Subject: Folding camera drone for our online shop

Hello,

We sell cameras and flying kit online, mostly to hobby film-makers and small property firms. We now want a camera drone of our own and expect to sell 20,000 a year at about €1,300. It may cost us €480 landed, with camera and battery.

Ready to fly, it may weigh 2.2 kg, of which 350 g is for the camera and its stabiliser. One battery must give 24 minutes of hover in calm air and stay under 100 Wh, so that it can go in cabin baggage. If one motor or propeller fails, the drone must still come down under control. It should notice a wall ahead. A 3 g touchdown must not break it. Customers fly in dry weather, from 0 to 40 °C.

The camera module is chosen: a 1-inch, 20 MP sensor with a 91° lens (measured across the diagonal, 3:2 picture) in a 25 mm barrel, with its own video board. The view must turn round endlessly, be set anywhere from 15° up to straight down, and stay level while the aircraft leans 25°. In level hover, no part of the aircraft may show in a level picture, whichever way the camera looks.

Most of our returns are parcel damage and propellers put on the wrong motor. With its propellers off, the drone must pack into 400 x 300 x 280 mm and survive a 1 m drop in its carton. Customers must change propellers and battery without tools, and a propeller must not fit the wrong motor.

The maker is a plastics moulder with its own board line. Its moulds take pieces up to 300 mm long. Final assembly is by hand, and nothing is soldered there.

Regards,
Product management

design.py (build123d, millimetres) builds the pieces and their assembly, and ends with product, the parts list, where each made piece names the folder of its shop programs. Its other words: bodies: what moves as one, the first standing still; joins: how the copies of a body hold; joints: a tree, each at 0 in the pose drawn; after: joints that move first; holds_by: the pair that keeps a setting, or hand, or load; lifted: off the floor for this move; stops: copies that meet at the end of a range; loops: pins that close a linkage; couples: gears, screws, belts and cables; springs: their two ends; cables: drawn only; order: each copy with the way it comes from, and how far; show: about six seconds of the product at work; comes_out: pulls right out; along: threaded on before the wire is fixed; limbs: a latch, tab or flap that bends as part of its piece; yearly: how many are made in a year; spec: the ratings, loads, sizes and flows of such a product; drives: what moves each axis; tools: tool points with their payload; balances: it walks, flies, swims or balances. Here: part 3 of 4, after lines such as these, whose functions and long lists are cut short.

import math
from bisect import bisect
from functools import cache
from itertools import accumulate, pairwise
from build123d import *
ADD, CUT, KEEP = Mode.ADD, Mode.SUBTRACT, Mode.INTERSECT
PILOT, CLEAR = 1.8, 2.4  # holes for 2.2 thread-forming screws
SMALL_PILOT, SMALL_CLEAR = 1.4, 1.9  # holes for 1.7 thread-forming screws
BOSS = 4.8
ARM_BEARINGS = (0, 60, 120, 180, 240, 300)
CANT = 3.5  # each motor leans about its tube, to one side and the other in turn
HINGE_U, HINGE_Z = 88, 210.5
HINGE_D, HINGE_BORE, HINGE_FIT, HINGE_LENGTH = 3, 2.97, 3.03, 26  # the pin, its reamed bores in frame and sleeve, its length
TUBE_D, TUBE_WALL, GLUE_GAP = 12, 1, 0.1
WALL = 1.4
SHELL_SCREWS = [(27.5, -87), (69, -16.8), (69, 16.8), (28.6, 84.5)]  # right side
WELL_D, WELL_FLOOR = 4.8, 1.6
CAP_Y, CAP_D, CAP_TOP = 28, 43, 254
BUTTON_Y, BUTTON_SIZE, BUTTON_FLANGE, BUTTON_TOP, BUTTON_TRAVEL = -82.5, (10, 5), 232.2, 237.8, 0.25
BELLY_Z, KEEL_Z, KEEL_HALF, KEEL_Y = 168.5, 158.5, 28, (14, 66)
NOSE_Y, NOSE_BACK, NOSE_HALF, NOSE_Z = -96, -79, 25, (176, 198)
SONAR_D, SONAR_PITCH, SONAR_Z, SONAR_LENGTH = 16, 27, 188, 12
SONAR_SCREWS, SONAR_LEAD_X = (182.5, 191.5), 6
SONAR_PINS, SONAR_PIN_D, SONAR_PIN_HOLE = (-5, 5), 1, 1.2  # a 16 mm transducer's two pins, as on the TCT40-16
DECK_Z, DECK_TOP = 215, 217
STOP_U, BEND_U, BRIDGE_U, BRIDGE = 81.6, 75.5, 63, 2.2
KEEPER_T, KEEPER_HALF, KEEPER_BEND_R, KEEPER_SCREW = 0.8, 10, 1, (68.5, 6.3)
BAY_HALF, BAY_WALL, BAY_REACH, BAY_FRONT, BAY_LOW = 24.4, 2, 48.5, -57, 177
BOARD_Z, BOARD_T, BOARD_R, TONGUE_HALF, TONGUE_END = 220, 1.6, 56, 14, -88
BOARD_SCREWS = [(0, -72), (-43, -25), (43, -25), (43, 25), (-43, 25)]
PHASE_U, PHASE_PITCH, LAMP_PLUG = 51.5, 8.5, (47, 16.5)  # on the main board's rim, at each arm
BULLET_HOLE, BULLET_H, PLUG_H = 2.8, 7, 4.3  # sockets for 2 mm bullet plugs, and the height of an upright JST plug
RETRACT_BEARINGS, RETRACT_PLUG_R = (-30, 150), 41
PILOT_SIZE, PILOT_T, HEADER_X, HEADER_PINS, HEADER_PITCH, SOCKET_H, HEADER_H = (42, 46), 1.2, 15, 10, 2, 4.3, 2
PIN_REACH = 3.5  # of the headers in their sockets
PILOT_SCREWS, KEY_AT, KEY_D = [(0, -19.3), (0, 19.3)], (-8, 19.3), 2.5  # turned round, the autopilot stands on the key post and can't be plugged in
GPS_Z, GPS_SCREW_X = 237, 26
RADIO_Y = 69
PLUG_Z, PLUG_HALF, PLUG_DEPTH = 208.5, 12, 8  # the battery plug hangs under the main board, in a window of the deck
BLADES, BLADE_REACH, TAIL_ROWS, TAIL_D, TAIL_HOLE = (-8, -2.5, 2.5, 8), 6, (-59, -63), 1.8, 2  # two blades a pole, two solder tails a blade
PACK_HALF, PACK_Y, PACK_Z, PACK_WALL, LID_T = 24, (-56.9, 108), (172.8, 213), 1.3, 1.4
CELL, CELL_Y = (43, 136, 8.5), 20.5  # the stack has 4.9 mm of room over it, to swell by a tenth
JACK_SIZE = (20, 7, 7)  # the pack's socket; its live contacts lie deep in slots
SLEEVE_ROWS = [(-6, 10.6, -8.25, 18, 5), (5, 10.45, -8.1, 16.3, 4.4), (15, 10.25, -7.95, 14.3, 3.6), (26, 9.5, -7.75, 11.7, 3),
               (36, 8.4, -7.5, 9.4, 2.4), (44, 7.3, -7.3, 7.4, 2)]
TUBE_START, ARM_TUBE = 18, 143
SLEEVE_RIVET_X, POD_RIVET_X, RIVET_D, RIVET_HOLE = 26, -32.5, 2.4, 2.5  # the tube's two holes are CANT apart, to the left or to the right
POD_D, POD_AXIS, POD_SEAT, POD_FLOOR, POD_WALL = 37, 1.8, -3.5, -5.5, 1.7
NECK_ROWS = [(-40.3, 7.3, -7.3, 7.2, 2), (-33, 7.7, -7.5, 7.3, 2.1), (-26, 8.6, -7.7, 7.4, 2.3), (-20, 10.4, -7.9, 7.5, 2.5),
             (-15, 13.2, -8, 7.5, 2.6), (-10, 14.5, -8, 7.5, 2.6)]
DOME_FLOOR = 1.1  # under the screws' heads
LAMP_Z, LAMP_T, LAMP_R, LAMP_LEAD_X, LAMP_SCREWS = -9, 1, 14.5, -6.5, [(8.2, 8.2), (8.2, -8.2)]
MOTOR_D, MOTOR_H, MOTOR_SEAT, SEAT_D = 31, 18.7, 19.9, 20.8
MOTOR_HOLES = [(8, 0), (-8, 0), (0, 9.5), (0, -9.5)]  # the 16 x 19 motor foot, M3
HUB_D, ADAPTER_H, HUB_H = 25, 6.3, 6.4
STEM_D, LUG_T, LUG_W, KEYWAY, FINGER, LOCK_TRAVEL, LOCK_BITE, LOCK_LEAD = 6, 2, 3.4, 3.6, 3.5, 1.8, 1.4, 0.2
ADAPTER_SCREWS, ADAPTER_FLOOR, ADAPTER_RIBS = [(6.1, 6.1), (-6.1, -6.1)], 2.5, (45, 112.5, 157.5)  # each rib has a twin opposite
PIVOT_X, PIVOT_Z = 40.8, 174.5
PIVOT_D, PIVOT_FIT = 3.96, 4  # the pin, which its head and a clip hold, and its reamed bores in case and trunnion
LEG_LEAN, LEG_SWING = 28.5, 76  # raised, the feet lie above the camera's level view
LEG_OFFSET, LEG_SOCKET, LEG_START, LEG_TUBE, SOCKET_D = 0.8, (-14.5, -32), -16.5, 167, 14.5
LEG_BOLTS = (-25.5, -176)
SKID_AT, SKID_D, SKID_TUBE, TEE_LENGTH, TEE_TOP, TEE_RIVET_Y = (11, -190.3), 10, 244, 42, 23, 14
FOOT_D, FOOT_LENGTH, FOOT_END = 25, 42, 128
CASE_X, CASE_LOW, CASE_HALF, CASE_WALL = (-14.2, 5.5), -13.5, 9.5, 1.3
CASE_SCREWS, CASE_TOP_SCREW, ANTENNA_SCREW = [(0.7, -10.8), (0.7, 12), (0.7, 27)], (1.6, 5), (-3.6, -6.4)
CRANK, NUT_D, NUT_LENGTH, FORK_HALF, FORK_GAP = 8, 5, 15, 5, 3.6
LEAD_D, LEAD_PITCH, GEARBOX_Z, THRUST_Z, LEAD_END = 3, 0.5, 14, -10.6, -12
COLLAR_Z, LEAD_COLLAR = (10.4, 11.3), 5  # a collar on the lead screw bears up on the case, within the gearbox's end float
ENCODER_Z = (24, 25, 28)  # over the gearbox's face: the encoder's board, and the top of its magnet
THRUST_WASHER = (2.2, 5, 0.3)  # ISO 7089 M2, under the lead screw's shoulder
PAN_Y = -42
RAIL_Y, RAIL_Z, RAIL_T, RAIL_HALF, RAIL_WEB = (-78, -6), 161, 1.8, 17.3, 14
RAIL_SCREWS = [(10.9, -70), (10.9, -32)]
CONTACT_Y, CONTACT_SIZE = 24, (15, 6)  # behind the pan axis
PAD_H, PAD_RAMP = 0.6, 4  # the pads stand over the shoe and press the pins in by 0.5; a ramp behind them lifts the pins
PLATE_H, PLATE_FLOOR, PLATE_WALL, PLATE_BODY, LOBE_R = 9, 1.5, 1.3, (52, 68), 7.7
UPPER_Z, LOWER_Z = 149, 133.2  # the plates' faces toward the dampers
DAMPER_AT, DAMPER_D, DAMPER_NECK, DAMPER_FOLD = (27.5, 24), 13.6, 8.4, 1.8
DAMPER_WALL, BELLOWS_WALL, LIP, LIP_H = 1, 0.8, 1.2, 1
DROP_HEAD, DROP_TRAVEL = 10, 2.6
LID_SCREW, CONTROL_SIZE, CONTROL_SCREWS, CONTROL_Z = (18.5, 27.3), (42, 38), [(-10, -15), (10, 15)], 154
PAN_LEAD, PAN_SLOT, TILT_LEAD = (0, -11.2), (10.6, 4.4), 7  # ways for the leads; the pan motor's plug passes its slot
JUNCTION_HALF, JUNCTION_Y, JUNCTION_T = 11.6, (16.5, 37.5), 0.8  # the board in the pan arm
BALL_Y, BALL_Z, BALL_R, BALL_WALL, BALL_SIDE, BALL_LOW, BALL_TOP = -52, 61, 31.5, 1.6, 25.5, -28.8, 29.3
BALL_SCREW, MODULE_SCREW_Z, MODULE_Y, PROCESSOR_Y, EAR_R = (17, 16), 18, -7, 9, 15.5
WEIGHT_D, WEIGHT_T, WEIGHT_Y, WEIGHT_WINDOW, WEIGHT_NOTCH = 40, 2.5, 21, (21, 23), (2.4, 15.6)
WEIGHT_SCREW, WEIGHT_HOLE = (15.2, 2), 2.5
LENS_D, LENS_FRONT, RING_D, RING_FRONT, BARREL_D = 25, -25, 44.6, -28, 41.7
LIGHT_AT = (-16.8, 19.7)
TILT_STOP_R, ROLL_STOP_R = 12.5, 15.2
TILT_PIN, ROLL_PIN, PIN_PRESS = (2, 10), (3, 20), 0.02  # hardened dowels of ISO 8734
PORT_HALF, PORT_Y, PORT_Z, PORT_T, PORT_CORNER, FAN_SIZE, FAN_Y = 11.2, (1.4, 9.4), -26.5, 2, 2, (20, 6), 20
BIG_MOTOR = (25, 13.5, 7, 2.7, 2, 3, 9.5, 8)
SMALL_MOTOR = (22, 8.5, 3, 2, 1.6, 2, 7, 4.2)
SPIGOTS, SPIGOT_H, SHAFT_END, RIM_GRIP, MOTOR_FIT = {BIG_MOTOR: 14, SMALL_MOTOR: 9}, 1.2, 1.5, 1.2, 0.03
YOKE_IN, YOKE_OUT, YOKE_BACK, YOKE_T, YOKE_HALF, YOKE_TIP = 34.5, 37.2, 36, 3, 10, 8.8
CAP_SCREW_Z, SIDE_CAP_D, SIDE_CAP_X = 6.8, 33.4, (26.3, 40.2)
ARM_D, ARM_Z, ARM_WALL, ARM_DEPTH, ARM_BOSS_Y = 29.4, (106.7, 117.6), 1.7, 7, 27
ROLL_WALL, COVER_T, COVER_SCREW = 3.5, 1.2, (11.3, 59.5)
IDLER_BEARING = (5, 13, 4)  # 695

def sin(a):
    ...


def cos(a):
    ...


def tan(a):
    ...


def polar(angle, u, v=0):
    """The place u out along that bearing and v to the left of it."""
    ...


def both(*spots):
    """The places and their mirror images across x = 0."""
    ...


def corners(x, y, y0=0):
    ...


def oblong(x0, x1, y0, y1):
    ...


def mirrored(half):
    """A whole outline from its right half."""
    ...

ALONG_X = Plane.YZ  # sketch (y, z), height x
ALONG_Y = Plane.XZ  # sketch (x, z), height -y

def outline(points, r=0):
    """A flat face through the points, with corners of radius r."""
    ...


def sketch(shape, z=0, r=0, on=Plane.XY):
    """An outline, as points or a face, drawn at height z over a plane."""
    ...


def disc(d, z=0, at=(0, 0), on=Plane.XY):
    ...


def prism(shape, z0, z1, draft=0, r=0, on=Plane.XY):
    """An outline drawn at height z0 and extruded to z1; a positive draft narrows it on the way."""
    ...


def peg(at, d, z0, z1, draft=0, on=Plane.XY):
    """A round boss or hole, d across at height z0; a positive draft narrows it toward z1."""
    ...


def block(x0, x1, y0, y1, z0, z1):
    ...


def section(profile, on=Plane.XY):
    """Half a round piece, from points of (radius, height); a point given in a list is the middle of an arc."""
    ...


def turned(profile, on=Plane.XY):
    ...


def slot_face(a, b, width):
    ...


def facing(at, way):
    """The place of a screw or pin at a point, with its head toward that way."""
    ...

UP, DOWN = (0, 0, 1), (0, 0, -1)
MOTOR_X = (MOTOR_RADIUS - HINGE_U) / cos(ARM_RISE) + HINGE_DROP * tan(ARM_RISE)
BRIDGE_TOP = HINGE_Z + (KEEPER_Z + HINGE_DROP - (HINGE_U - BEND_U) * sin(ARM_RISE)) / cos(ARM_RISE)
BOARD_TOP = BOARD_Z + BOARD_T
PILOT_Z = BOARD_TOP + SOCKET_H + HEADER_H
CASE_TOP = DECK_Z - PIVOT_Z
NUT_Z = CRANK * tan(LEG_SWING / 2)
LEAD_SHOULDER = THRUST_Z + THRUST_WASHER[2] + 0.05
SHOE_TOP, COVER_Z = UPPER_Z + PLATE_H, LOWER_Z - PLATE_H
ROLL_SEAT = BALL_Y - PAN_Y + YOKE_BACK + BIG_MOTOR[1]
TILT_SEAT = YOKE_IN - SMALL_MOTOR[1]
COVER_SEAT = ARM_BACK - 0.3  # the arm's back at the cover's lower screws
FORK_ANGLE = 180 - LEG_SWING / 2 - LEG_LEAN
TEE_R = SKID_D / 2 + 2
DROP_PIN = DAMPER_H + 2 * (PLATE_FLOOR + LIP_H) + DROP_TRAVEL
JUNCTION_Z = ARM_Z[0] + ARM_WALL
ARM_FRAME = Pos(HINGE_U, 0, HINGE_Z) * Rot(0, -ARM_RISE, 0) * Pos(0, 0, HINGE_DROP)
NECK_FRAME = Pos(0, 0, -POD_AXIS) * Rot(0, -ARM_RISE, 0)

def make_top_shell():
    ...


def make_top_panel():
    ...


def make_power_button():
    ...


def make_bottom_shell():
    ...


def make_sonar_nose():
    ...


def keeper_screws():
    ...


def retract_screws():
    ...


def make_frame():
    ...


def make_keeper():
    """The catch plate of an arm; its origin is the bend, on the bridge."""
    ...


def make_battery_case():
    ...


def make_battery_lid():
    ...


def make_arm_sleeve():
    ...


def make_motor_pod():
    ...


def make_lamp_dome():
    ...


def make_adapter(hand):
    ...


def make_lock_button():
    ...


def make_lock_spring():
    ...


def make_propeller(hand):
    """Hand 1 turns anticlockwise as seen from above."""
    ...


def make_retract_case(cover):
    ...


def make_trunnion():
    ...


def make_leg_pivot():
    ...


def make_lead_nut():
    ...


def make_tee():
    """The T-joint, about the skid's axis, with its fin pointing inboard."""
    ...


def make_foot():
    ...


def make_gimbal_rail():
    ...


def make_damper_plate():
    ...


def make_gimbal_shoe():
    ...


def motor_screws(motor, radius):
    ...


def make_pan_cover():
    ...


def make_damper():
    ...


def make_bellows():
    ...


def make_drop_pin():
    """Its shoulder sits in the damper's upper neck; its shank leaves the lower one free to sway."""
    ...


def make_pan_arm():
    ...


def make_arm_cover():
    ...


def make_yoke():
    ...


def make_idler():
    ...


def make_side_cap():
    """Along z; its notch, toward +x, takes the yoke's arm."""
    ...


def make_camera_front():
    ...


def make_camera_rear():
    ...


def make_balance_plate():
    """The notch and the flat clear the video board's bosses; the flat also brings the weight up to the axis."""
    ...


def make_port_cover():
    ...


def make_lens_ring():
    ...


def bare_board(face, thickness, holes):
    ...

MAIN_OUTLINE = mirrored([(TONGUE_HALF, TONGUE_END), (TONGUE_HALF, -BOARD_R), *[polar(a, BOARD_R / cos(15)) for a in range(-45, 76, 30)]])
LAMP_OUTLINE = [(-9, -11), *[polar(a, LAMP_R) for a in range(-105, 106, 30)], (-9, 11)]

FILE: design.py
SONAR_OUTLINE = mirrored([(18, -9.2), (22.5, -4.7), (22.5, 4.7), (18, 9.2)])
PILOT_OUTLINE = oblong(-PILOT_SIZE[0] / 2, PILOT_SIZE[0] / 2, -PILOT_SIZE[1] / 2, PILOT_SIZE[1] / 2)
CONTROL_OUTLINE = oblong(-CONTROL_SIZE[0] / 2, CONTROL_SIZE[0] / 2, -CONTROL_SIZE[1] / 2, CONTROL_SIZE[1] / 2)
JUNCTION_OUTLINE = oblong(-JUNCTION_HALF, JUNCTION_HALF, *JUNCTION_Y)
MAIN_HOLES = [*[(at, CLEAR) for at in BOARD_SCREWS], *[(at, BOSS + 0.8) for at in PILOT_SCREWS], (KEY_AT, KEY_D + 0.8)]
TAILS = [(x, y) for x in BLADES for y in TAIL_ROWS]
BULLETS = [polar(a, PHASE_U, s * PHASE_PITCH) for a in ARM_BEARINGS for s in (-1, 0, 1)]
PILOT_HOLES = [*[(at, CLEAR) for at in PILOT_SCREWS], (KEY_AT, KEY_D + 0.5)]
JUNCTION_HOLES = [((0, ARM_BOSS_Y), 5.6)]
LAMP_HOLES = [((x, -y), CLEAR) for x, y in LAMP_SCREWS]
SONAR_MIDDLE = sum(NOSE_Z) / 2
SONAR_HOLES = [((0, z - SONAR_MIDDLE), SMALL_CLEAR) for z in SONAR_SCREWS]
SONAR_LANDS = both(*[(SONAR_PITCH / 2, SONAR_Z - SONAR_MIDDLE + y) for y in SONAR_PINS])
CONTROL_HOLES = [((-x, y), SMALL_CLEAR) for x, y in CONTROL_SCREWS]


def make_main_board():
    return bare_board(outline(MAIN_OUTLINE), BOARD_T, [*MAIN_HOLES, *[(at, TAIL_HOLE) for at in TAILS], *[(at, BULLET_HOLE) for at in BULLETS]])


def make_autopilot_board():
    return bare_board(outline(PILOT_OUTLINE), PILOT_T, PILOT_HOLES)


def make_lamp_board():
    return bare_board(outline(LAMP_OUTLINE), LAMP_T, LAMP_HOLES)


def make_sonar_board():
    return bare_board(outline(SONAR_OUTLINE), 1, [*SONAR_HOLES, *[(at, SONAR_PIN_HOLE) for at in SONAR_LANDS]])


def make_gimbal_board():
    return bare_board(outline(CONTROL_OUTLINE), 1, CONTROL_HOLES)


def make_arm_board():
    return bare_board(outline(JUNCTION_OUTLINE), JUNCTION_T, JUNCTION_HOLES)


# Bought pieces

def cross_recess(top, d):
    return [prism(oblong(-a * d, a * d, -b * d, b * d), top, top - 0.45 * d) for a, b in ((0.48, 0.11), (0.11, 0.48))]


@cache
def make_tapping_screw(d, length):
    r, h = 0.95 * d, 0.83 * d
    with BuildPart() as screw:
        revolve(section([(0, -length), (0.09 * d, -length), (d / 2, 0.8 * d - length), (d / 2, 0), (r, 0), (r, 0.55 * h), (0.65 * r, h), (0, h)]))
        add(cross_recess(h, d), mode=CUT)
    return screw.part


@cache
def make_screw(d, length, head="pan"):
    r = d / 2
    crown = {"pan": [(r, 0), (d, 0), (d, 0.36 * d), (0.6 * d, 0.8 * d)], "button": [(r, 0), (0.95 * d, 0), (0.95 * d, 0.1 * d), (0.4 * d, 0.55 * d)],
             "washer": [(r, 0), (1.25 * d, 0), (1.25 * d, 0.3), (d, 0.3), (d, 0.3 + 0.36 * d), (0.6 * d, 0.3 + 0.8 * d)],
             "countersunk": [(r, -0.62 * d), (1.12 * d, 0)]}[head]
    top = crown[-1][1]
    with BuildPart() as screw:
        revolve(section([(0, -length), (0.75 * r, -length), (r, 0.12 * d - length), *crown, (0, top)]))
        add(cross_recess(top, d) if head in ("pan", "washer") else prism([polar(a, 0.37 * d) for a in range(0, 360, 60)], top, top - 0.35 * d),
            mode=CUT)
    return screw.part


def make_nut():
    with BuildPart() as nut:
        with BuildSketch():
            RegularPolygon(2, 6, major_radius=False)
        extrude(amount=1.6)
        revolve(section([(0, 1.6), (1.9, 1.6), (1.6, 2.2), (0, 2.2)]))  # the collar with its nylon insert
        Hole(1)
    return nut.part

def make_rivet(grip):
    """A blind rivet as set, with the stub of its mandrel."""
    r = RIVET_D / 2
    with BuildPart() as rivet:
        revolve(section([(0, 0.3), (0.8, 0.3), (0.8, 1), [1.6, 0.8], (2.5, 0.35), (2.5, 0), (r, 0), (r, -grip), (1.75, -grip - 0.8),
                         (1.3, -grip - RIVET_D), (0.6, -grip - 3.3), (0, -grip - 3.3)]))
    return rivet.part


def make_ring(bore, outer, length):
    with BuildPart() as ring:
        extrude(disc(outer), length)
        Hole(bore / 2)
    return ring.part


def make_dowel(d, length):
    with BuildPart() as dowel:
        extrude(disc(d), length)
        chamfer(dowel.edges().filter_by(GeomType.CIRCLE), d / 10)
    return dowel.part


def make_tube(d, length, holes):
    """Carbon tube along z, bought cut and drilled. Holes: place, diameter, through both walls, and the angle round the tube."""
    with BuildPart() as tube:
        add(make_ring(d - 2 * TUBE_WALL, d, length))
        add([Rot(0, 0, turn) * peg((0, z), size, -d * through, d, on=ALONG_X) for z, size, through, turn in holes], mode=CUT)
    return tube.part


def make_arm_tube(hand):
    """The pod's rivet hole is turned against the sleeve's, so that the two rivets set the motor's cant."""
    return make_tube(TUBE_D, ARM_TUBE, [(x - TUBE_START, RIVET_HOLE, False, turn) for x, turn in ((SLEEVE_RIVET_X, 0), (MOTOR_X + POD_RIVET_X, hand * CANT))])


def make_windings(bore, outer, low, high, teeth=12):
    """A wound stator: the yoke, the teeth with their coils, and the pole shoes."""
    r0, r1 = bore / 2, outer / 2
    width = 2 * (r0 + 1.6) * tan(180 / teeth) - 0.3
    with BuildPart() as stator:
        add(Pos(0, 0, low + 0.5) * make_ring(bore, bore + 3.6, high - low - 1))
        coil = block(r0 + 1.5, r1 - 0.7, -width / 2, width / 2, low, high) + block(r1 - 0.8, r1 - 0.25, -0.19 * r1, 0.19 * r1, low + 0.5, high - 0.5)
        add([Rot(0, 0, 360 * (k + 0.5) / teeth) * coil for k in range(teeth)])
    return stator.part


def magnets(outer, thick, low, high):
    return [Rot(0, 0, 360 * k / 14) * block(outer / 2 - thick, outer / 2 + 0.1, -0.07 * outer, 0.07 * outer, low, high) for k in range(14)]


MOTOR_BEARINGS = (1.4, 11)  # heights of the two 684 bearings


def make_motor_base():
    with BuildPart() as base:
        revolve(section([(4.5, 0), (13, 0), (13, 3.5), (5.6, 3.5), (5.6, 15), (4.5, 15), (4.5, 11), (3.9, 11), (3.9, 5.4), (4.5, 5.4)]))
        with Locations(*MOTOR_HOLES):
            Hole(1.5)
        with PolarLocations(10, 4, 45):
            Hole(2)  # cooling air
    return base.part


def make_motor_bell():
    r = MOTOR_D / 2
    with BuildPart() as bell:
        revolve(section([(0, 0.5), (3, 0.5), (3, 1.3), (2, 1.3), (2, 15.1), (3, 15.1), (3, 16.6), (r - 1.1, 16.6), (r - 1.1, 3.8), (r, 3.8),
                         (r, MOTOR_H - 0.9), (r - 0.9, MOTOR_H), (SEAT_D / 2, MOTOR_H), (SEAT_D / 2, MOTOR_SEAT), (0, MOTOR_SEAT)]))
        add(magnets(MOTOR_D - 2.2, 1.6, 5, 15))
        add([peg(at, 2, 16.6, MOTOR_SEAT) for at in ADAPTER_SCREWS] + [peg(polar(a, 9.8), 5, 16.6, MOTOR_SEAT) for a in (0, 90, 135, 180, 270, 315)],
            mode=CUT)
    return bell.part


def gimbal_sizes(motor):
    """Outer diameters of a gimbal motor's hollow shaft, bearings and bearing tube."""
    return motor[2] + 1, motor[2] + 4, motor[2] + 5.4


def make_gimbal_base(motor):
    (d, length, _, plate, thread, _, radius, _), (_, bearing, tube), spigot = motor, gimbal_sizes(motor), (SPIGOTS[motor] - MOTOR_FIT) / 2
    with BuildPart() as base:
        revolve(section([(bearing / 2, -SPIGOT_H), (spigot - 0.3, -SPIGOT_H), (spigot, 0.3 - SPIGOT_H), (spigot, 0), (d / 2, 0), (d / 2, plate),
                         (tube / 2, plate), (tube / 2, length - plate - 0.2), (bearing / 2, length - plate - 0.2)]))
        with Locations(*motor_screws(motor, radius)):
            Hole(thread / 2)
    return base.part


def make_gimbal_rotor(motor):
    (d, length, bore, plate, thread, _, _, radius), (shaft, _, _) = motor, gimbal_sizes(motor)
    end, r = length + SHAFT_END, (shaft - MOTOR_FIT) / 2
    stub = [(r, length), (r, end - 0.3), (r - 0.3, end), (bore / 2, end)] if motor == SMALL_MOTOR else [(bore / 2, length)]
    with BuildPart() as rotor:
        revolve(section([(bore / 2, 0.4), (shaft / 2, 0.4), (shaft / 2, length - plate), (d / 2 - 0.7, length - plate), (d / 2 - 0.7, plate + 0.2),
                         (d / 2, plate + 0.2), (d / 2, length - 0.3), (d / 2 - 0.3, length), *stub]))
        add(magnets(d - 1.4, 1.1, plate + 1.4, length - plate - 0.2))
        add([peg(at, thread, length - plate, length) for at in motor_screws(motor, radius)], mode=CUT)
    return rotor.part


def make_slip_ring(turning):
    with BuildPart() as part:
        revolve(section([(0, -13), (3.47, -13), (3.47, -11.2), (1.8, -11.2), (1.8, -2), (0, -2)] if turning
                        else [(1.85, -11), (3.25, -11), (3.25, 0), (6.5, 0), (6.5, 1), (2.5, 1), (2.5, 3), (0, 3), (0, -1.95), (1.85, -1.95)]))
    return part.part


def make_gear_motor():
    """N20 gear motor, with its gearbox's face on z = 0, the motor above, and the encoder's board and magnet on top."""
    cap, board, magnet = ENCODER_Z
    with BuildPart() as motor:
        add([block(-5, 5, -6, 6, 0, 1.5), block(-5, 5, -6, 6, 8, 9), peg((0, 0), 4, -0.8, 0), peg((1.8, 1.8), 5.8, 5, 8),
             *[peg((s * 3.9, -s * 4.9), 2, 1, 8.5) for s in (1, -1)]])
        add([peg((0, 0), 12, 9, cap) & block(-5, 5, -6, 6, 9, cap), block(-5, 5, -6, 6, cap, board), peg((0, 0), 2, board, board + 1),
             peg((0, 0), 7.6, board + 1, magnet)])
        extrude(disc(LEAD_D + 0.06, -1), 2.5, mode=CUT)
    return motor.part


def make_lead_screw():
    end, shoulder, low, high = (z - GEARBOX_Z for z in (LEAD_END, LEAD_SHOULDER, *COLLAR_Z))
    r, collar = LEAD_D / 2, LEAD_COLLAR / 2
    with BuildPart() as screw:
        revolve(section([(0, end), (1, end), (1, shoulder), (r, shoulder), (r, low), (collar, low), (collar, high), (r, high), (r, 1.7), (3.4, 1.7),
                         (3.4, 4.5), (0, 4.5)]))
    return screw.part


def make_antenna():
    path = [ANTENNA_SCREW, (-6, -10.2), (-2.3, -14.3), (0.9, -20.3), (2.3, -27.5)]
    with BuildPart() as antenna:
        add([peg(ANTENNA_SCREW, 5, -1.5, 1.5, on=ALONG_Y), *[prism(slot_face(a, b, 2.8), -1.5, 1.5, on=ALONG_Y) for a, b in pairwise(path)]])
        add(Pos(path[-1][0], 0, path[-1][1]) * Rot(0, -LEG_LEAN, 0) * turned([(0, 1), (1.3, 1), (2.1, -2), (2.1, -31), (1.9, -31.3), (2.1, -31.6),
                (2.1, -43), (0, -43)]))
        add([block(0, 40, -5, 5, -70, -62), peg(ANTENNA_SCREW, SMALL_CLEAR, -2, 2, on=ALONG_Y)], mode=CUT)
    return antenna.part


def make_sonar():
    r = SONAR_D / 2
    with BuildPart() as sonar:
        revolve(section([(0, 0), (r, 0), (r, SONAR_LENGTH), (r - 0.4, SONAR_LENGTH + 0.3), (r - 1.1, SONAR_LENGTH + 0.3), (r - 1.1, SONAR_LENGTH - 4),
                         (0, SONAR_LENGTH - 4)]))
        add([peg((0, y), SONAR_PIN_D, -2.5, 0) for y in SONAR_PINS])
    return sonar.part


def make_sonar_horn():
    floor = SONAR_LENGTH - 4
    with BuildPart() as horn:
        revolve(section([(0, floor), (2, floor), (5.8, floor + 1.6), (5.8, floor + 2), (1.5, floor + 0.6), (0, floor + 0.6)]))
    return horn.part


def make_sonar_grille():
    r, top = SONAR_D / 2 - 1.1, SONAR_LENGTH - 0.2
    with BuildPart() as grille:
        extrude(disc(2 * r, top - 1.2), 1.2)
        with BuildSketch(Plane.XY.offset(top)):
            for radius, mode in ((5.6, ADD), (4.4, CUT), (3.2, ADD), (1.9, CUT)):
                Circle(radius, mode=mode)
            with PolarLocations(0, 2, 45, 180):
                Rectangle(14, 0.9, mode=CUT)
        extrude(amount=-1.2, mode=CUT)
    return grille.part


def make_blocks(solids, holes=()):
    """A bought unit that is a few plain blocks."""
    with BuildPart() as unit:
        add(solids)
        if holes:
            add(list(holes), mode=CUT)
    return unit.part


def battery_blades(more=0):
    return [block(x - 0.5 - more / 10, x + 0.5 + more / 10, -more, BLADE_REACH + more, -2.5 - more, 2.5 + more) for x in BLADES]


def header_pins(z0, z1):
    return [peg((x, (k - (HEADER_PINS - 1) / 2) * HEADER_PITCH), 0.5, z0, z1) for x in (-HEADER_PITCH / 2, HEADER_PITCH / 2)
            for k in range(HEADER_PINS)]


def header_block(z0, z1):
    return block(-HEADER_PITCH, HEADER_PITCH, -HEADER_PINS * HEADER_PITCH / 2, HEADER_PINS * HEADER_PITCH / 2, z0, z1)


def make_switch():
    return make_blocks([block(-3, 3, -3, 3, 0, 3.5), *[block(-4.5, 4.5, y - 0.35, y + 0.35, 0, 0.3) for y in (2.25, -2.25)]],
                       [peg((0, 0), 3.6, 2.2, 4)])


def make_satellite_receiver():
    return make_blocks([block(-30, 30, -17, 17, 0, BOARD_T), block(-12.5, 12.5, -12.5, 12.5, BOARD_T, BOARD_T + 4), block(-8, 8, -6, 6, -2.2, 0)],
                       [peg(at, CLEAR, 0, BOARD_T) for at in both((GPS_SCREW_X, 0))])


def make_radio_receiver():
    return make_blocks([block(-15, 15, -8, 8, 0, 2), block(-9, 9, -6, 6, 2, 4.5)])


def make_battery_socket():
    """The pack's half: it lies flush in the case, and shows only four narrow slots."""
    half, depth, low, top = JACK_SIZE[0] / 2, JACK_SIZE[1], -JACK_SIZE[2] / 2, PACK_Z[1] - PLUG_Z
    return make_blocks([block(-half, half, 0, depth, low, top), block(-half - 2, half + 2, PACK_WALL + 0.15, PACK_WALL + 1.6, low, top)],
                       battery_blades(0.3))


def make_pack_guard():
    return make_blocks([block(-18, 18, -1.2, 0, 0, 24), block(-12, 12, -3, -1.2, 6, 16)])


def make_battery_plug():
    """The aircraft's half, whose bare blades are dead once the pack is out."""
    top = BOARD_Z - PLUG_Z
    return make_blocks([block(-PLUG_HALF, PLUG_HALF, -PLUG_DEPTH, 0, -4, top), *battery_blades(),
                        *[peg((x, y - BAY_FRONT), TAIL_D, top, top + BOARD_T + 1) for x, y in TAILS]],
                       [block(1.2 - PLUG_HALF, PLUG_HALF - 1.2, -PLUG_DEPTH, -PLUG_DEPTH + 3, -2.8, 5)])


def make_spring_contacts():
    w, d = CONTACT_SIZE[0] / 2, CONTACT_SIZE[1] / 2
    return make_blocks([block(-w, w, -d, d, 0, RAIL_T), block(-w - 1, w + 1, -d - 1, d + 1, RAIL_T, RAIL_T + 1),
                        *[peg((x, 0), 1, SHOE_TOP + PAD_H - RAIL_Z, 0) for x in range(-5, 6, 2)]])


def make_contact_pads():
    w, d = CONTACT_SIZE[0] / 2, CONTACT_SIZE[1] / 2
    return make_blocks([block(-w, w, -d, d, -PLATE_FLOOR, PAD_H), block(-w - 1, w + 1, -d - 1, d + 1, -PLATE_FLOOR - 1, -PLATE_FLOOR)])


def make_lens():
    """The lens on its sensor board, along -y."""
    with BuildPart() as lens:
        revolve(section([(0, -MODULE_Y), (LENS_D / 2, -MODULE_Y), (LENS_D / 2, 0.9 - LENS_FRONT), (10.8, 0.9 - LENS_FRONT), (10.8, -2 - LENS_FRONT),
                         (0, -2 - LENS_FRONT)], ALONG_Y), Axis.Y)
        add([block(-14, 14, MODULE_Y, MODULE_Y + 5, -13.5, 13.5), block(-4, 4, MODULE_Y, MODULE_Y + 1.5, -MODULE_SCREW_Z - 3, MODULE_SCREW_Z + 3)])
        add([peg((0, s * MODULE_SCREW_Z), SMALL_CLEAR, 0, 10, on=ALONG_Y) for s in (1, -1)], mode=CUT)
    return lens.part


def make_front_glass():
    with BuildPart() as glass:
        revolve(section([(0, -2 - LENS_FRONT), (10.75, -2 - LENS_FRONT), (10.75, -1 - LENS_FRONT), [5.5, 0.1 - LENS_FRONT], (0, 0.5 - LENS_FRONT)],
                        ALONG_Y), Axis.Y)
    return glass.part


def make_processor():
    y = PROCESSOR_Y
    fins = [block(x - 0.5, x + 0.5, y + 3, FAN_Y, -11, 11) for x in range(-9, 10, 3)]
    return make_blocks([block(-12.5, 12.5, y - 1.2, y, -21.5, 21.5), block(-10, 10, y, y + 3, -12, 12), block(-11, 11, y - 4, y - 1.2, -13, 13),
                        block(-10, 10, y - 6.5, y - 1.2, PORT_Z, -20.5), *fins],
                       [peg((0, s * MODULE_SCREW_Z), SMALL_CLEAR, -y, 2 - y, on=ALONG_Y) for s in (1, -1)])


def make_fan():
    (side, depth), y = FAN_SIZE, -FAN_Y
    with BuildPart() as fan:
        extrude(sketch(oblong(-side / 2, side / 2, -side / 2, side / 2), y, r=2, on=ALONG_Y), -depth)
        extrude(disc(side - 1.4, y, on=ALONG_Y), -depth, mode=CUT)
        extrude(disc(9, y, on=ALONG_Y), -depth)
        add([prism([polar(a, *p) for p in oblong(4, side / 2 - 0.3, -0.6, 0.6)], y, y - 1, on=ALONG_Y) for a in (45, 135, 225, 315)])
    return fan.part


# Places

HANDS = [1 - 2 * (k % 2) for k in range(6)]
BRACKETS = [Rot(0, 0, a) for a in ARM_BEARINGS]
ARMS = [bracket * ARM_FRAME for bracket in BRACKETS]
PODS = [arm * Pos(MOTOR_X, 0, 0) * Rot(hand * CANT, 0, 0) * NECK_FRAME.inverse() for arm, hand in zip(ARMS, HANDS)]
MOTORS = [pod * Pos(0, 0, POD_SEAT) for pod in PODS]
BELLS = [motor * Rot(0, 0, turn) for motor, turn in zip(MOTORS, (89, 87, 92, 89.5, 89, 90))]
ADAPTERS = [bell * Pos(0, 0, MOTOR_SEAT) for bell in BELLS]
CASES = [Rot(0, 0, a) * Pos(PIVOT_X, 0, PIVOT_Z) for a in (0, 180)]
LEGS = [case * Rot(0, -LEG_LEAN, 0) for case in CASES]
TEES = [leg * Pos(SKID_AT[0], 0, SKID_AT[1]) for leg in LEGS]
FRONTS = (-1, 1)  # the way to the nose in each case's own frame
PAN = Pos(0, PAN_Y, 0)
UPPER, LOWER = PAN * Pos(0, 0, UPPER_Z), PAN * Pos(0, 0, LOWER_Z) * Rot(0, 180, 0)
SHOE, COVER = PAN * Pos(0, 0, SHOE_TOP), PAN * Pos(0, 0, COVER_Z) * Rot(0, 180, 0)
BALL = Pos(0, BALL_Y, BALL_Z)
PAN_MOTOR = PAN * Pos(0, 0, COVER_Z) * Rot(0, 180, 0)
ROLL_MOTOR = Location(Plane((0, PAN_Y + ROLL_SEAT, BALL_Z), x_dir=(-1, 0, 0), z_dir=(0, -1, 0)))
TILT_MOTOR = Location(Plane((YOKE_IN, BALL_Y, BALL_Z), x_dir=(0, 0, 1), z_dir=(-1, 0, 0)))
CAPS = [BALL * Location(Plane((0, 0, 0), x_dir=(0, 1, 0), z_dir=(s, 0, 0))) for s in (1, -1)]
SONARS = [Pos(x, NOSE_Y + SONAR_LENGTH, z) * Location(ALONG_Y) for x, z in both((SONAR_PITCH / 2, SONAR_Z))]
SONAR_BOARD = Location(Plane((0, NOSE_Y + SONAR_LENGTH, SONAR_MIDDLE), x_dir=(-1, 0, 0), z_dir=(0, 1, 0)))
DROP_PINS = [(DAMPER_AT[0], DAMPER_AT[1]), (-DAMPER_AT[0], -DAMPER_AT[1])]
PIN_TOP, RING_Z = UPPER_Z + PLATE_FLOOR + LIP_H, COVER_Z + SPIGOT_H
TUBES = [arm * Pos(TUBE_START, 0, 0) * Rot(0, 90, 0) for arm in ARMS]
RIVET_SEAT = SLEEVE_ROWS[3][2], NECK_ROWS[1][2] - 0.05, TEE_R - 0.15  # on sleeve, pod and T-joint
FLIP = Rot(180, 0, 0)
FRONT, BACK, RIGHT, LEFT = (0, -1, 0), (0, 1, 0), (1, 0, 0), (-1, 0, 0)
DOMES = ["Red dome-1", "Rear dome-1", "Rear dome-2", "Green dome-1", "Front dome-1", "Front dome-2"]

if __name__ == "__main__":
    small_screw = make_tapping_screw(1.7, 5)
    sleeve_rivet, pod_rivet, skid_rivet = (make_rivet(abs(seat) - d / 2 + TUBE_WALL + 0.15) for seat, d in zip(RIVET_SEAT, (TUBE_D, TUBE_D, SKID_D)))
    tapping_screw, long_screw = make_tapping_screw(2.2, 6.5), make_tapping_screw(2.2, 9.5)
    keeper, hinge_pin, button = make_keeper(), make_dowel(HINGE_D, HINGE_LENGTH), make_lock_button()
    spring, lamp_board = make_lock_spring(), make_lamp_board()
    right_tube, left_tube, balance_plate = make_arm_tube(1), make_arm_tube(-1), make_balance_plate()
    leg_tube = make_tube(TUBE_D, LEG_TUBE, [(z - LEG_START + LEG_TUBE, 2.2, True, 0) for z in LEG_BOLTS])
    skid_tube = make_tube(SKID_D, SKID_TUBE, [(SKID_TUBE / 2 + s * TEE_RIVET_Y, RIVET_HOLE, False, 0) for s in (1, -1)])
    motor_base, motor_bell = make_motor_base(), make_motor_bell()
    motor_windings, motor_bearing = make_windings(11.2, 25.4, 4.2, 15.8), make_ring(4.06, 9, 4)
    big_base, big_rotor = make_gimbal_base(BIG_MOTOR), make_gimbal_rotor(BIG_MOTOR)
    big_windings, big_bearing = make_windings(12.4, 21.2, 4.4, 10.4), make_ring(8.06, 11, 3)
    encoder, small_bearing = make_ring(12.4, 22.4, 0.8), make_ring(4.06, 7, 2)
    gear_motor, lead_screw, lead_nut, leg_pivot = make_gear_motor(), make_lead_screw(), make_lead_nut(), make_leg_pivot()
    antenna, foot, nut = make_antenna(), make_foot(), make_nut()
    damper, drop_pin, drop_washer = make_damper(), make_drop_pin(), make_ring(2, DROP_HEAD, 0.8)
    sonar, horn, grille = make_sonar(), make_sonar_horn(), make_sonar_grille()
    cell = make_blocks(prism(oblong(-CELL[0] / 2, CELL[0] / 2, 0, CELL[2]), -CELL[1] / 2, CELL[1] / 2, r=2, on=ALONG_Y))
    board_socket = make_blocks(header_block(0, SOCKET_H), header_pins(0.5, SOCKET_H))
    header = make_blocks([header_block(0, HEADER_H), *header_pins(-PIN_REACH, 0)])
    assembly = Compound(children=[
        Pos() * make_frame(),  # Frame-1
        Pos() * make_top_shell(),  # Top shell-1
        Pos() * make_bottom_shell(),  # Bottom shell-1
        Pos() * make_top_panel(),  # Top panel-1
        Pos() * make_power_button(),  # Power button-1
        *[facing((*at, DECK_Z - WELL_FLOOR), DOWN) * long_screw for at in both(*SHELL_SCREWS)],  # Shell screw
        Pos() * make_sonar_nose(),  # Sonar nose-1
        SONAR_BOARD * make_sonar_board(),  # Sonar board-1
        *[place * sonar for place in SONARS],  # Sonar
        *[place * horn for place in SONARS],  # Sonar horn
        *[place * grille for place in SONARS],  # Sonar grille
        *[SONAR_BOARD * Pos(*at, 1) * small_screw for at, _ in SONAR_HOLES],  # Sonar screw
        Pos(0, 0, BOARD_Z) * make_main_board(),  # Main board-1
        *[Pos(*at, BOARD_TOP) * tapping_screw for at in BOARD_SCREWS],  # Board screw
        Pos(0, BUTTON_Y, BOARD_TOP) * make_switch(),  # Power switch-1
        Pos(0, BUTTON_Y, BOARD_TOP) * make_blocks(peg((0, 0), 3.5, 2.2 + BUTTON_TRAVEL, 5)),  # Switch plunger-1
        *[Pos(*at, BOARD_TOP) * board_socket for at in both((HEADER_X, 0))],  # Board socket
        *[Pos(*at, BOARD_TOP + SOCKET_H) * header for at in both((HEADER_X, 0))],  # Board header
        Pos(0, 0, PILOT_Z) * make_autopilot_board(),  # Autopilot board-1
        *[Pos(*at, PILOT_Z + PILOT_T) * tapping_screw for at in PILOT_SCREWS],  # Autopilot screw
        Pos(0, CAP_Y, GPS_Z) * make_satellite_receiver(),  # Satellite receiver-1
        *[facing((*at, GPS_Z), DOWN) * tapping_screw for at in both((GPS_SCREW_X, CAP_Y))],  # Receiver screw
        Pos(0, RADIO_Y, DECK_TOP) * make_radio_receiver(),  # Radio receiver-1
        Pos(0, BAY_FRONT, PLUG_Z) * make_battery_plug(),  # Battery plug-1
        Pos() * make_battery_case(),  # Battery case-1
        Pos() * make_battery_lid(),  # Battery lid-1
        *[Pos(0, CELL_Y, PACK_Z[0] + PACK_WALL + k * CELL[2]) * cell for k in range(4)],  # Cell
        Pos(0, CELL_Y - CELL[1] / 2, PACK_Z[0] + 4) * make_pack_guard(),  # Pack guard-1
        Pos(0, PACK_Y[0], PLUG_Z) * make_battery_socket(),  # Battery socket-1
        *[bracket * Pos(BEND_U, 0, BRIDGE_TOP) * keeper for bracket in BRACKETS],  # Keeper
        *[Pos(*at, BRIDGE_TOP + KEEPER_T) * tapping_screw for at in keeper_screws()],  # Keeper screw
        *[bracket * facing((HINGE_U, -HINGE_LENGTH / 2, HINGE_Z), BACK) * hinge_pin for bracket in BRACKETS],  # Hinge pin
        *[arm * make_arm_sleeve() for arm in ARMS],  # Arm sleeve
        *[place * right_tube for place in TUBES[::2]],  # Arm tube
        *[place * left_tube for place in TUBES[1::2]],  # Arm tube B
        *[arm * facing((TUBE_START, 0, 0), RIGHT) * make_ring(7, TUBE_D - 2 * TUBE_WALL + 0.2, 5) for arm in ARMS],  # Wire grommet
        *[arm * Pos(SLEEVE_RIVET_X, 0, RIVET_SEAT[0]) * FLIP * sleeve_rivet for arm in ARMS],  # Sleeve rivet
        *[pod * make_motor_pod() for pod in PODS],  # Motor pod
        *[pod * NECK_FRAME * Pos(POD_RIVET_X, 0, RIVET_SEAT[1]) * FLIP * pod_rivet for pod in PODS],  # Pod rivet
        *[motor * motor_base for motor in MOTORS],  # Motor base
        *[motor * motor_windings for motor in MOTORS],  # Motor windings
        *[motor * Pos(0, 0, z) * motor_bearing for motor in MOTORS for z in MOTOR_BEARINGS],  # Motor bearing
        *[bell * motor_bell for bell in BELLS],  # Motor bell
        *[pod * Pos(*at, POD_FLOOR) * FLIP * make_screw(3, 5, "button") for pod in PODS for at in MOTOR_HOLES],  # Motor screw
        *[pod * Pos(0, 0, LAMP_Z) * FLIP * lamp_board for pod in PODS],  # Lamp board
        PODS[0] * make_lamp_dome(),  # Red dome-1
        *[pod * make_lamp_dome() for pod in PODS[1:3]],  # Rear dome
        PODS[3] * make_lamp_dome(),  # Green dome-1
        *[pod * make_lamp_dome() for pod in PODS[4:]],  # Front dome
        *[pod * Pos(*at, LAMP_Z - LAMP_T - DOME_FLOOR) * FLIP * tapping_screw for pod in PODS for at in LAMP_SCREWS],  # Dome screw
        *[place * make_adapter(1) for place in ADAPTERS[::2]],  # Adapter A
        *[place * make_adapter(-1) for place in ADAPTERS[1::2]],  # Adapter B
        *[place * Pos(*at, ADAPTER_FLOOR) * make_screw(2, 5) for place in ADAPTERS for at in ADAPTER_SCREWS],  # Adapter screw
        *[place * button for place in ADAPTERS],  # Lock button
        *[place * spring for place in ADAPTERS],  # Lock spring
        *[place * Pos(0, 0, ADAPTER_H) * make_propeller(1) for place in ADAPTERS[::2]],  # Propeller A
        *[place * Pos(0, 0, ADAPTER_H) * make_propeller(-1) for place in ADAPTERS[1::2]],  # Propeller B
        *[case * make_retract_case(False) for case in CASES],  # Retract base
        *[case * make_retract_case(True) for case in CASES],  # Retract cover
        *[case * facing((x, 2.5 - CASE_HALF, z), FRONT) * make_tapping_screw(1.7, 12) for case in CASES for x, z in CASE_SCREWS],  # Case screw
        *[Pos(*at, DECK_TOP) * tapping_screw for at in retract_screws()],  # Retract screw
        *[case * Pos(-CRANK, 0, GEARBOX_Z) * gear_motor for case in CASES],  # Gear motor
        *[case * Pos(-CRANK, 0, GEARBOX_Z) * lead_screw for case in CASES],  # Lead screw
        *[case * Pos(-CRANK, 0, NUT_Z) * Rot(90, 0, 0) * lead_nut for case in CASES],  # Lead nut
        *[case * Pos(-CRANK, 0, THRUST_Z) * make_ring(*THRUST_WASHER) for case in CASES],  # Thrust washer
        *[case * facing((0, 0, 0), (0, s, 0)) * leg_pivot for case, s in zip(CASES, FRONTS)],  # Leg pivot
        *[case * facing((0, -s * CASE_HALF, 0), (0, -s, 0)) * make_ring(PIVOT_D - 0.04, 6.6, 0.3) for case, s in zip(CASES, FRONTS)],  # Pivot clip
        *[case * Pos(0, s * (CASE_HALF + 1.5), 0) * antenna for case, s in zip(CASES, FRONTS)],  # Antenna
        *[case * facing((ANTENNA_SCREW[0], s * (CASE_HALF + 3), ANTENNA_SCREW[1]), (0, s, 0)) * make_tapping_screw(1.7, 7) for case, s in zip(CASES, FRONTS)],  # Antenna screw
        *[leg * make_trunnion() for leg in LEGS],  # Trunnion
        *[leg * Pos(LEG_OFFSET, 0, LEG_START - LEG_TUBE) * leg_tube for leg in LEGS],  # Leg tube
        *[leg * facing((LEG_OFFSET + SOCKET_D / 2 + 0.3, 0, z), RIGHT) * make_screw(2, 18) for leg in LEGS for z in LEG_BOLTS],  # Leg bolt
        *[leg * facing((LEG_OFFSET - SOCKET_D / 2 - 0.3, 0, z), LEFT) * nut for leg in LEGS for z in LEG_BOLTS],  # Leg nut
        *[tee * make_tee() for tee in TEES],  # T-joint
        *[tee * Location(Plane((0, -SKID_TUBE / 2, 0), x_dir=UP, z_dir=BACK)) * skid_tube for tee in TEES],  # Skid tube
        *[tee * Pos(0, s * TEE_RIVET_Y, RIVET_SEAT[2]) * skid_rivet for tee in TEES for s in (1, -1)],  # Skid rivet
        *[tee * facing((0, s * (FOOT_END - FOOT_LENGTH), 0), (0, s, 0)) * foot for tee in TEES for s in (1, -1)],  # Foot
        Pos() * make_gimbal_rail(),  # Gimbal rail-1
        *[Pos(*at, BELLY_Z + WALL) * tapping_screw for at in both(*RAIL_SCREWS)],  # Rail screw
        Pos(0, PAN_Y + CONTACT_Y, RAIL_Z) * make_spring_contacts(),  # Spring contacts-1
        SHOE * make_gimbal_shoe(),  # Gimbal shoe-1
        SHOE * Pos(0, CONTACT_Y, 0) * make_contact_pads(),  # Contact pads-1
        PAN * Pos(0, 0, CONTROL_Z + 1) * Rot(0, 180, 0) * make_gimbal_board(),  # Gimbal board-1
        *[PAN * facing((*at, CONTROL_Z), DOWN) * small_screw for at in CONTROL_SCREWS],  # Gimbal board screw
        *[place * make_damper_plate() for place in (UPPER, LOWER)],  # Damper plate
        *[place * Pos(*at, -1.7) * small_screw for place in (SHOE, COVER) for at in corners(*LID_SCREW)],  # Lid screw
        *[PAN * Pos(*at, LOWER_Z) * damper for at in corners(*DAMPER_AT)],  # Damper
        PAN * Pos(0, 0, LOWER_Z) * make_bellows(),  # Bellows-1
        *[PAN * Pos(*at, PIN_TOP) * drop_pin for at in DROP_PINS],  # Drop pin
        *[PAN * facing((*at, PIN_TOP - DROP_PIN), DOWN) * drop_washer for at in DROP_PINS],  # Drop washer
        *[PAN * facing((*at, PIN_TOP - DROP_PIN - 0.8), DOWN) * make_tapping_screw(1.7, 6) for at in DROP_PINS],  # Drop screw
        COVER * make_pan_cover(),  # Pan cover-1
        PAN * Pos(0, 0, RING_Z) * make_slip_ring(False),  # Slip ring-1
        PAN * Pos(0, 0, RING_Z) * make_slip_ring(True),  # Slip ring core-1
        *[place * big_base for place in (PAN_MOTOR, ROLL_MOTOR)],  # Gimbal base
        *[place * big_windings for place in (PAN_MOTOR, ROLL_MOTOR)],  # Gimbal windings
        *[place * Pos(0, 0, 3.2) * encoder for place in (PAN_MOTOR, ROLL_MOTOR)],  # Gimbal encoder
        *[place * Pos(0, 0, z) * big_bearing for place in (PAN_MOTOR, ROLL_MOTOR) for z in (0.5, 7.5)],  # Gimbal bearing
        *[place * Rot(0, 0, turn) * big_rotor for place, turn in ((PAN_MOTOR, 180), (ROLL_MOTOR, 90))],  # Gimbal rotor
        *[PAN_MOTOR * Pos(*at, -PLATE_FLOOR) * FLIP * make_screw(2, 4) for at in motor_screws(BIG_MOTOR, BIG_MOTOR[6])],  # Stator screw
        *[PAN * facing((*at, ARM_Z[0]), DOWN) * make_screw(2, 6, "countersunk") for at in motor_screws(BIG_MOTOR, -BIG_MOTOR[7])],  # Pan screw
        *[BALL * facing((z, YOKE_BACK - YOKE_T, x), FRONT) * make_screw(2, 5, "countersunk") for x, z in motor_screws(BIG_MOTOR, BIG_MOTOR[7])],  # Roll screw
        *[ROLL_MOTOR * Pos(*at, -ROLL_WALL) * FLIP * make_screw(2, 6, "countersunk") for at in motor_screws(BIG_MOTOR, BIG_MOTOR[6])],  # Roll stator screw
        PAN * make_pan_arm(),  # Pan arm-1
        *[place * make_ring(2.2, 3.1, 3.5) for place in (PAN * facing((0, ROLL_SEAT + 0.05, BALL_Z + BIG_MOTOR[6]), BACK), BALL * facing((-YOKE_OUT - 0.4, TILT_LEAD, 0), RIGHT), BALL * facing((-YOKE_OUT - 0.6, 0, 0), RIGHT))],  # Lead grommet
        *[place * make_ring(4.8, 6.1, 3.5) for place in (PAN * facing((0, ROLL_SEAT + 0.05, BALL_Z), BACK), BALL * facing((0, YOKE_BACK - YOKE_T - 0.1, 0), BACK))],  # Cable grommet
        PAN * Pos(0, 0, JUNCTION_Z) * make_arm_board(),  # Arm board-1
        PAN * make_arm_cover(),  # Arm cover-1
        PAN * Pos(0, ARM_BOSS_Y, ARM_Z[1] + COVER_T) * make_screw(2, 4),  # Cover screw-1
        *[PAN * facing((x, COVER_SEAT + COVER_T, z), BACK) * make_screw(2, 4) for x, z in both(COVER_SCREW)],  # Cover screw

        PAN * facing((0, ROLL_SEAT + ROLL_WALL, BALL_Z + ROLL_STOP_R), FRONT) * make_dowel(*ROLL_PIN),  # Roll stop-1
        BALL * make_yoke(),  # Yoke-1
        TILT_MOTOR * make_gimbal_base(SMALL_MOTOR),  # Tilt base-1
        TILT_MOTOR * make_windings(8.4, 18.2, 2.9, 6.3),  # Tilt windings-1
        TILT_MOTOR * Pos(0, 0, 2.2) * make_ring(8.4, 19.4, 0.5),  # Tilt encoder-1
        *[TILT_MOTOR * Pos(0, 0, z) * small_bearing for z in (0.5, 4.2)],  # Tilt bearing
        TILT_MOTOR * Rot(0, 0, 90) * make_gimbal_rotor(SMALL_MOTOR),  # Tilt rotor-1
        *[BALL * facing((YOKE_OUT + 0.05, y, z), RIGHT) * make_screw(1.6, 4.7, "washer") for y, z in ((SMALL_MOTOR[6], 0), (-SMALL_MOTOR[6], 0))],  # Tilt stator screw
        *[BALL * facing((BALL_SIDE - BALL_WALL, y, z), LEFT) * make_screw(1.6, 4) for y, z in ((0, SMALL_MOTOR[7]), (0, -SMALL_MOTOR[7]))],  # Tilt screw
        BALL * facing((-TILT_SEAT, 0, 0), LEFT) * make_ring(8, IDLER_BEARING[1], IDLER_BEARING[2]),  # Idler bearing-1
        BALL * facing((-TILT_SEAT, 0, 0), LEFT) * make_ring(IDLER_BEARING[0], 7.4, IDLER_BEARING[2]),  # Idler race-1
        BALL * facing((-YOKE_OUT, 0, 0), LEFT) * make_idler(),  # Idler-1
        BALL * facing((-YOKE_OUT, TILT_STOP_R, 0), RIGHT) * make_dowel(*TILT_PIN),  # Tilt stop-1
        *[place * make_side_cap() for place in CAPS],  # Side cap
        *[place * Pos(0, s * CAP_SCREW_Z, SIDE_CAP_X[1] - 1.5) * make_screw(1.6, 4) for place in CAPS for s in (1, -1)],  # Cap screw
        BALL * make_camera_rear(),  # Camera rear-1
        BALL * make_camera_front(),  # Camera front-1
        *[BALL * facing((x, 2, z), BACK) * make_tapping_screw(1.7, 7) for x, z in corners(*BALL_SCREW)],  # Camera screw
        BALL * facing((0, LENS_FRONT + 2.5, 0), FRONT) * make_lens_ring(),  # Lens ring-1
        BALL * make_lens(),  # Lens-1
        BALL * make_front_glass(),  # Front glass-1
        *[BALL * Pos(0, WEIGHT_Y - k * WEIGHT_T) * Location(ALONG_Y) * balance_plate for k in (0, 1)],  # Balance plate
        *[BALL * facing((x, WEIGHT_Y - 2 * WEIGHT_T, z), FRONT) * long_screw for x, z in both(WEIGHT_SCREW)],  # Balance screw
        BALL * make_processor(),  # Video board-1
        BALL * make_fan(),  # Camera fan-1
        BALL * make_port_cover(),  # Port cover-1
        *[BALL * facing((0, y, s * MODULE_SCREW_Z), way) * make_tapping_screw(1.7, 6) for y, way in ((MODULE_Y + 1.5, BACK), (PROCESSOR_Y - 1.2, FRONT)) for s in (1, -1)],  # Module screw
        BALL * facing((LIGHT_AT[0], -12, LIGHT_AT[1]), FRONT) * make_blocks(peg((0, 0), 2.05, 0, 5.4)),  # Status light-1
    ])


def spot(place, x=0, y=0, z=0):
    return [round(c, 3) for c in (place * Pos(x, y, z)).position]


def way(place, x=0, y=0, z=0):
    return [round(c, 5) for c in ((place * Pos(x, y, z)).position - place.position).normalized()]


def copies(name, k=0, each=1):
    """The copies that belong to arm or leg k, counted from 0."""
    return [f"{name}-{k * each + i + 1}" for i in range(each)]


def handed(name, k):
    return f"{name} {'AB'[k % 2]}-{k // 2 + 1}"


def arm_tube(k):
    return f"Arm tube{' B' * (k % 2)}-{k // 2 + 1}"


def made(folder, material, finish, **more):
    return {"folder": folder, "material": material, "finish": finish, **more}


def bought(name, material, finish, grams, **more):
    return {"bought": name, "material": material, "finish": finish, "grams": grams, **more}


def screws(name):
    return {"bought": name, "finish": "blackened steel"}


def tapped(d, pitch, places, z0, z1):
    return [{"male": False, "d": d, "pitch": pitch, "from": [x, y, z0], "to": [x, y, z1]} for x, y in places]


def gimbal_motor(name, unit, motor, grams):
    d, length, _, plate, thread, _, stator, rotor = motor
    pitch = 0.4 if thread == 2 else 0.35
    return {f"{name} base": bought(unit, "aluminium", "black anodised", 0.18 * grams,
                                   threads=tapped(thread, pitch, motor_screws(motor, stator), 0, plate)),
            f"{name} windings": bought(unit, "copper on silicon steel", "copper", 0.3 * grams),
            f"{name} encoder": bought(unit, "FR4", "green plastic", 0.02 * grams),
            f"{name} bearing": bought(unit, "steel", "steel", 0.03 * grams),
            f"{name} rotor": bought(unit, "aluminium and steel", "black anodised", 0.42 * grams,
                                    threads=tapped(thread, pitch, motor_screws(motor, rotor), length, length - plate))}


def put(names, start=UP, travel=25, **more):
    return {"put": [names] if isinstance(names, str) else names, "from": list(start), "travel": travel, **more}


def first(*names):
    return {"put": list(names)}


def group(name, *steps):
    return {"group": name, "steps": list(steps)}


def along(body, place, *points):
    """Points of a cable's way on one body: each a place and a direction in that frame."""
    return [[body, spot(place, *at), way(place, *heading)] for at, heading in points]


def cable(d, colour, *runs):
    return {"d": d, "finish": f"{colour} rubber", "through": [point for run in runs for point in run]}


def cores(d, across, colours, *runs):
    """A lead as its cores, side by side."""
    def core(offset):
        for body, at, heading in (point for run in runs for point in run):
            side = Vector(heading).cross(Vector(across)).cross(Vector(heading)).normalized()
            yield [body, [round(c, 3) for c in Vector(at) + side * offset], heading]

    return [cable(d, colour, core(1.04 * d * ((len(colours) - 1) / 2 - k))) for k, colour in enumerate(colours)]


def twin(d, across, *runs):
    return cores(d, across, ("red", "black"), *runs)


def flat(*runs):
    """A flat cable, as one core out and one back."""
    points = [point for run in runs for point in run]
    return [cable(0.3, "orange", [[body, [round(p + s * 0.12, 3) for p in at], heading] for body, at, heading in points]) for s in (1, -1)]


GREY, BLACK, GLOSS, CARBON, GUNMETAL = "#4b4b4f plastic", "#202022 plastic", "#0c0c0e plastic", "#1b1b1d plastic", "#505056 paint"
MOTOR = "brushless outrunner motor 2510, 720 KV, 12 slots, 14 magnets, two 684 bearings, 15.2 V 110 W, 180 W for a minute"
GEAR_MOTOR = "micro metal gear motor N20, 12 V, 300 rpm, with Hall encoder and collared M3 lead screw shaft"
SWITCH = "tactile switch 6 x 6 x 5, surface mount, 1.6 N"
SONAR = "ultrasonic transducer 16 mm, 40 kHz"
LENS = "camera module, 1 inch 20 MP sensor with 91 degree lens and gyro, 5 V 1 W"
VIDEO = "4K video processor board with heat sink and 20 mm fan, microSD slot, micro-USB and 5.8 GHz transmitter, 12 V 5 W"
SLIP_RING = "capsule slip ring 6.5 mm, 12 ways, 1 A"
O, ARM_NUMBERS, LEG_NUMBERS = Location(), range(6), range(2)


def arm_steps(k):
    n, out, up, down = k + 1, way(ARMS[k], 1), way(PODS[k], z=1), way(PODS[k], z=-1)
    return [group(f"adapter {n}", first(handed("Adapter", k)), put(f"Lock button-{n}", down), put(f"Lock spring-{n}", down)),
            group(f"arm {n}", first(arm_tube(k)), put(f"Wire grommet-{n}", way(ARMS[k], -1)), put(f"Arm sleeve-{n}", way(ARMS[k], -1), 30),
                  put(f"Sleeve rivet-{n}", way(ARMS[k], z=-1), 8), put(f"Motor pod-{n}", out),
                  put(f"Pod rivet-{n}", way(PODS[k] * NECK_FRAME, z=-1), 8),
                  put([f"Motor base-{n}", f"Motor windings-{n}", *copies("Motor bearing", k, 2), f"Motor bell-{n}"], up),
                  put(copies("Motor screw", k, 4), down),
                  put(f"Lamp board-{n}", down), put(DOMES[k], down), put(copies("Dome screw", k, 2), down), put(f"@adapter {n}", up),
                  put(copies("Adapter screw", k, 2), up))]


def propeller_step(k):
    def up(length):
        return [length * c for c in way(PODS[k], z=1)]

    return {"put": [handed("Propeller", k)], "path": [up(LOCK_LEAD / 4), up(15)], "lead": HANDS[k] * LOCK_LEAD, "at": spot(ADAPTERS[k]),
            "aside": {f"Lock button-{k + 1}": up(-LOCK_TRAVEL)}}


def leg_steps(k):
    n, front, low, out = k + 1, way(CASES[k], y=-1), way(LEGS[k], z=-1), way(LEGS[k], 1)
    return [group(f"drive {n}", first(f"Gear motor-{n}", f"Lead screw-{n}"), put(f"Lead nut-{n}", DOWN), put(f"Thrust washer-{n}", DOWN, 5),
                  put(f"Trunnion-{n}", way(LEGS[k], -cos(FORK_ANGLE), 0, -sin(FORK_ANGLE)))),
            group(f"retract {n}", first(f"Retract base-{n}"), put(f"@drive {n}", front), put(f"Retract cover-{n}", front),
                  put(copies("Case screw", k, 3), front), put(f"Leg pivot-{n}", FRONT), put(f"Pivot clip-{n}", BACK, 5)),
            group(f"leg {n}", first(f"T-joint-{n}"), put(f"Skid tube-{n}", FRONT, 150), put(copies("Skid rivet", k, 2), way(LEGS[k], z=1), 8),
                  put(f"Foot-{2 * k + 1}", way(LEGS[k], y=1), 45), put(f"Foot-{2 * k + 2}", front, 45),
                  put(f"Leg tube-{n}", way(LEGS[k], z=1)), put(f"Leg bolt-{2 * k + 2}", out), put(f"Leg nut-{2 * k + 2}", way(LEGS[k], -1), 8))]


def arm_cables(k):
    """Three phase wires and the lamp's lead. They hang in a deep loop between the cheeks, which pays out as the arm folds."""
    # A braided sleeve holds them together from the loop to the grommet: not drawn
    arm = f"arm {k + 1}"

    def run(start, v, z, *end):
        return [*along("frame", BRACKETS[k], *start, ((67, v, 203 + z), RIGHT), ((74.7 - z, v, HINGE_Z), (0.35, 0, 1)),
                       ((82.3, v, DECK_TOP + z - 1.3), (1, 0, 0.25))),
                *along(arm, ARMS[k], *[((x, v, z), RIGHT) for x in (8, 30, MOTOR_X - 26)]), *along(arm, PODS[k], *end)]

    def from_bullet(s):
        v, top = s * PHASE_PITCH, BOARD_TOP + BULLET_H
        return [((PHASE_U, v, BOARD_TOP), UP), ((PHASE_U - 0.5, v, top + 0.6), UP), ((PHASE_U + 4.4, 0.7 * v, top + 5.6), (1, -0.5 * s, 0)),
                ((PHASE_U + 9.4, 0.4 * v, top + 0.6), DOWN), ((60.2, 2.6 * s, BOARD_Z + 2), DOWN), ((60.4, 1.8 * s, HINGE_Z + 0.6), DOWN)]

    from_plug = [((*LAMP_PLUG, BOARD_TOP), UP), ((*LAMP_PLUG, BOARD_TOP + PLUG_H + 1), UP), ((52, 13.5, 231.5), (1, -0.7, 0)),
                 ((58, 7.5, 226), (0.2, -0.4, -1)), ((58.2, 2, HINGE_Z + 1), (0, -0.3, -1))]
    phases = [cable(1.6, colour, run(from_bullet(s), 1.8 * s, 1.5, ((-13.1, 1.8 * s, POD_SEAT + 0.9), (1, 0, 0.5))))
              for s, colour in ((-1, "red"), (0, "black"), (1, "blue"))]
    return [*phases, *cores(0.8, way(BRACKETS[k], 0.3, 1), ("red", "black", "white"),
                            run(from_plug, 0, -0.2, ((-13, 0, -7.6), (1, 0, -0.1)), ((LAMP_LEAD_X, 0, LAMP_Z + 0.4), RIGHT)))]


def retract_lead(k):
    """From the encoder's board over the deck and round the main board's rim."""
    rim, low = Rot(0, 0, RETRACT_BEARINGS[k]), DECK_TOP + 1.1
    return twin(0.8, way(rim, y=1),
                along("frame", CASES[k], ((-CRANK, -5.2, GEARBOX_Z + ENCODER_Z[1]), UP), ((-CRANK, -5.2, CASE_TOP + 0.1), UP)),
                along("frame", rim, ((35.6, 10.8, low + 0.3), (1, -0.5, 0)), ((43, 6.5, low), (1, 0, 0)), ((BOARD_R - 1.2, 8, low), RIGHT),
                      ((BOARD_R + 1.7, 8, low + 2.9), UP), ((BOARD_R - 1, 7, BOARD_TOP + 5), (-1, -0.2, 1)),
                      ((RETRACT_PLUG_R + 4, 1.5, BOARD_TOP + PLUG_H + 4.5), (-1, -0.4, 0)), ((RETRACT_PLUG_R, 0, BOARD_TOP + PLUG_H + 0.5), DOWN),
                      ((RETRACT_PLUG_R, 0, BOARD_TOP), DOWN)))
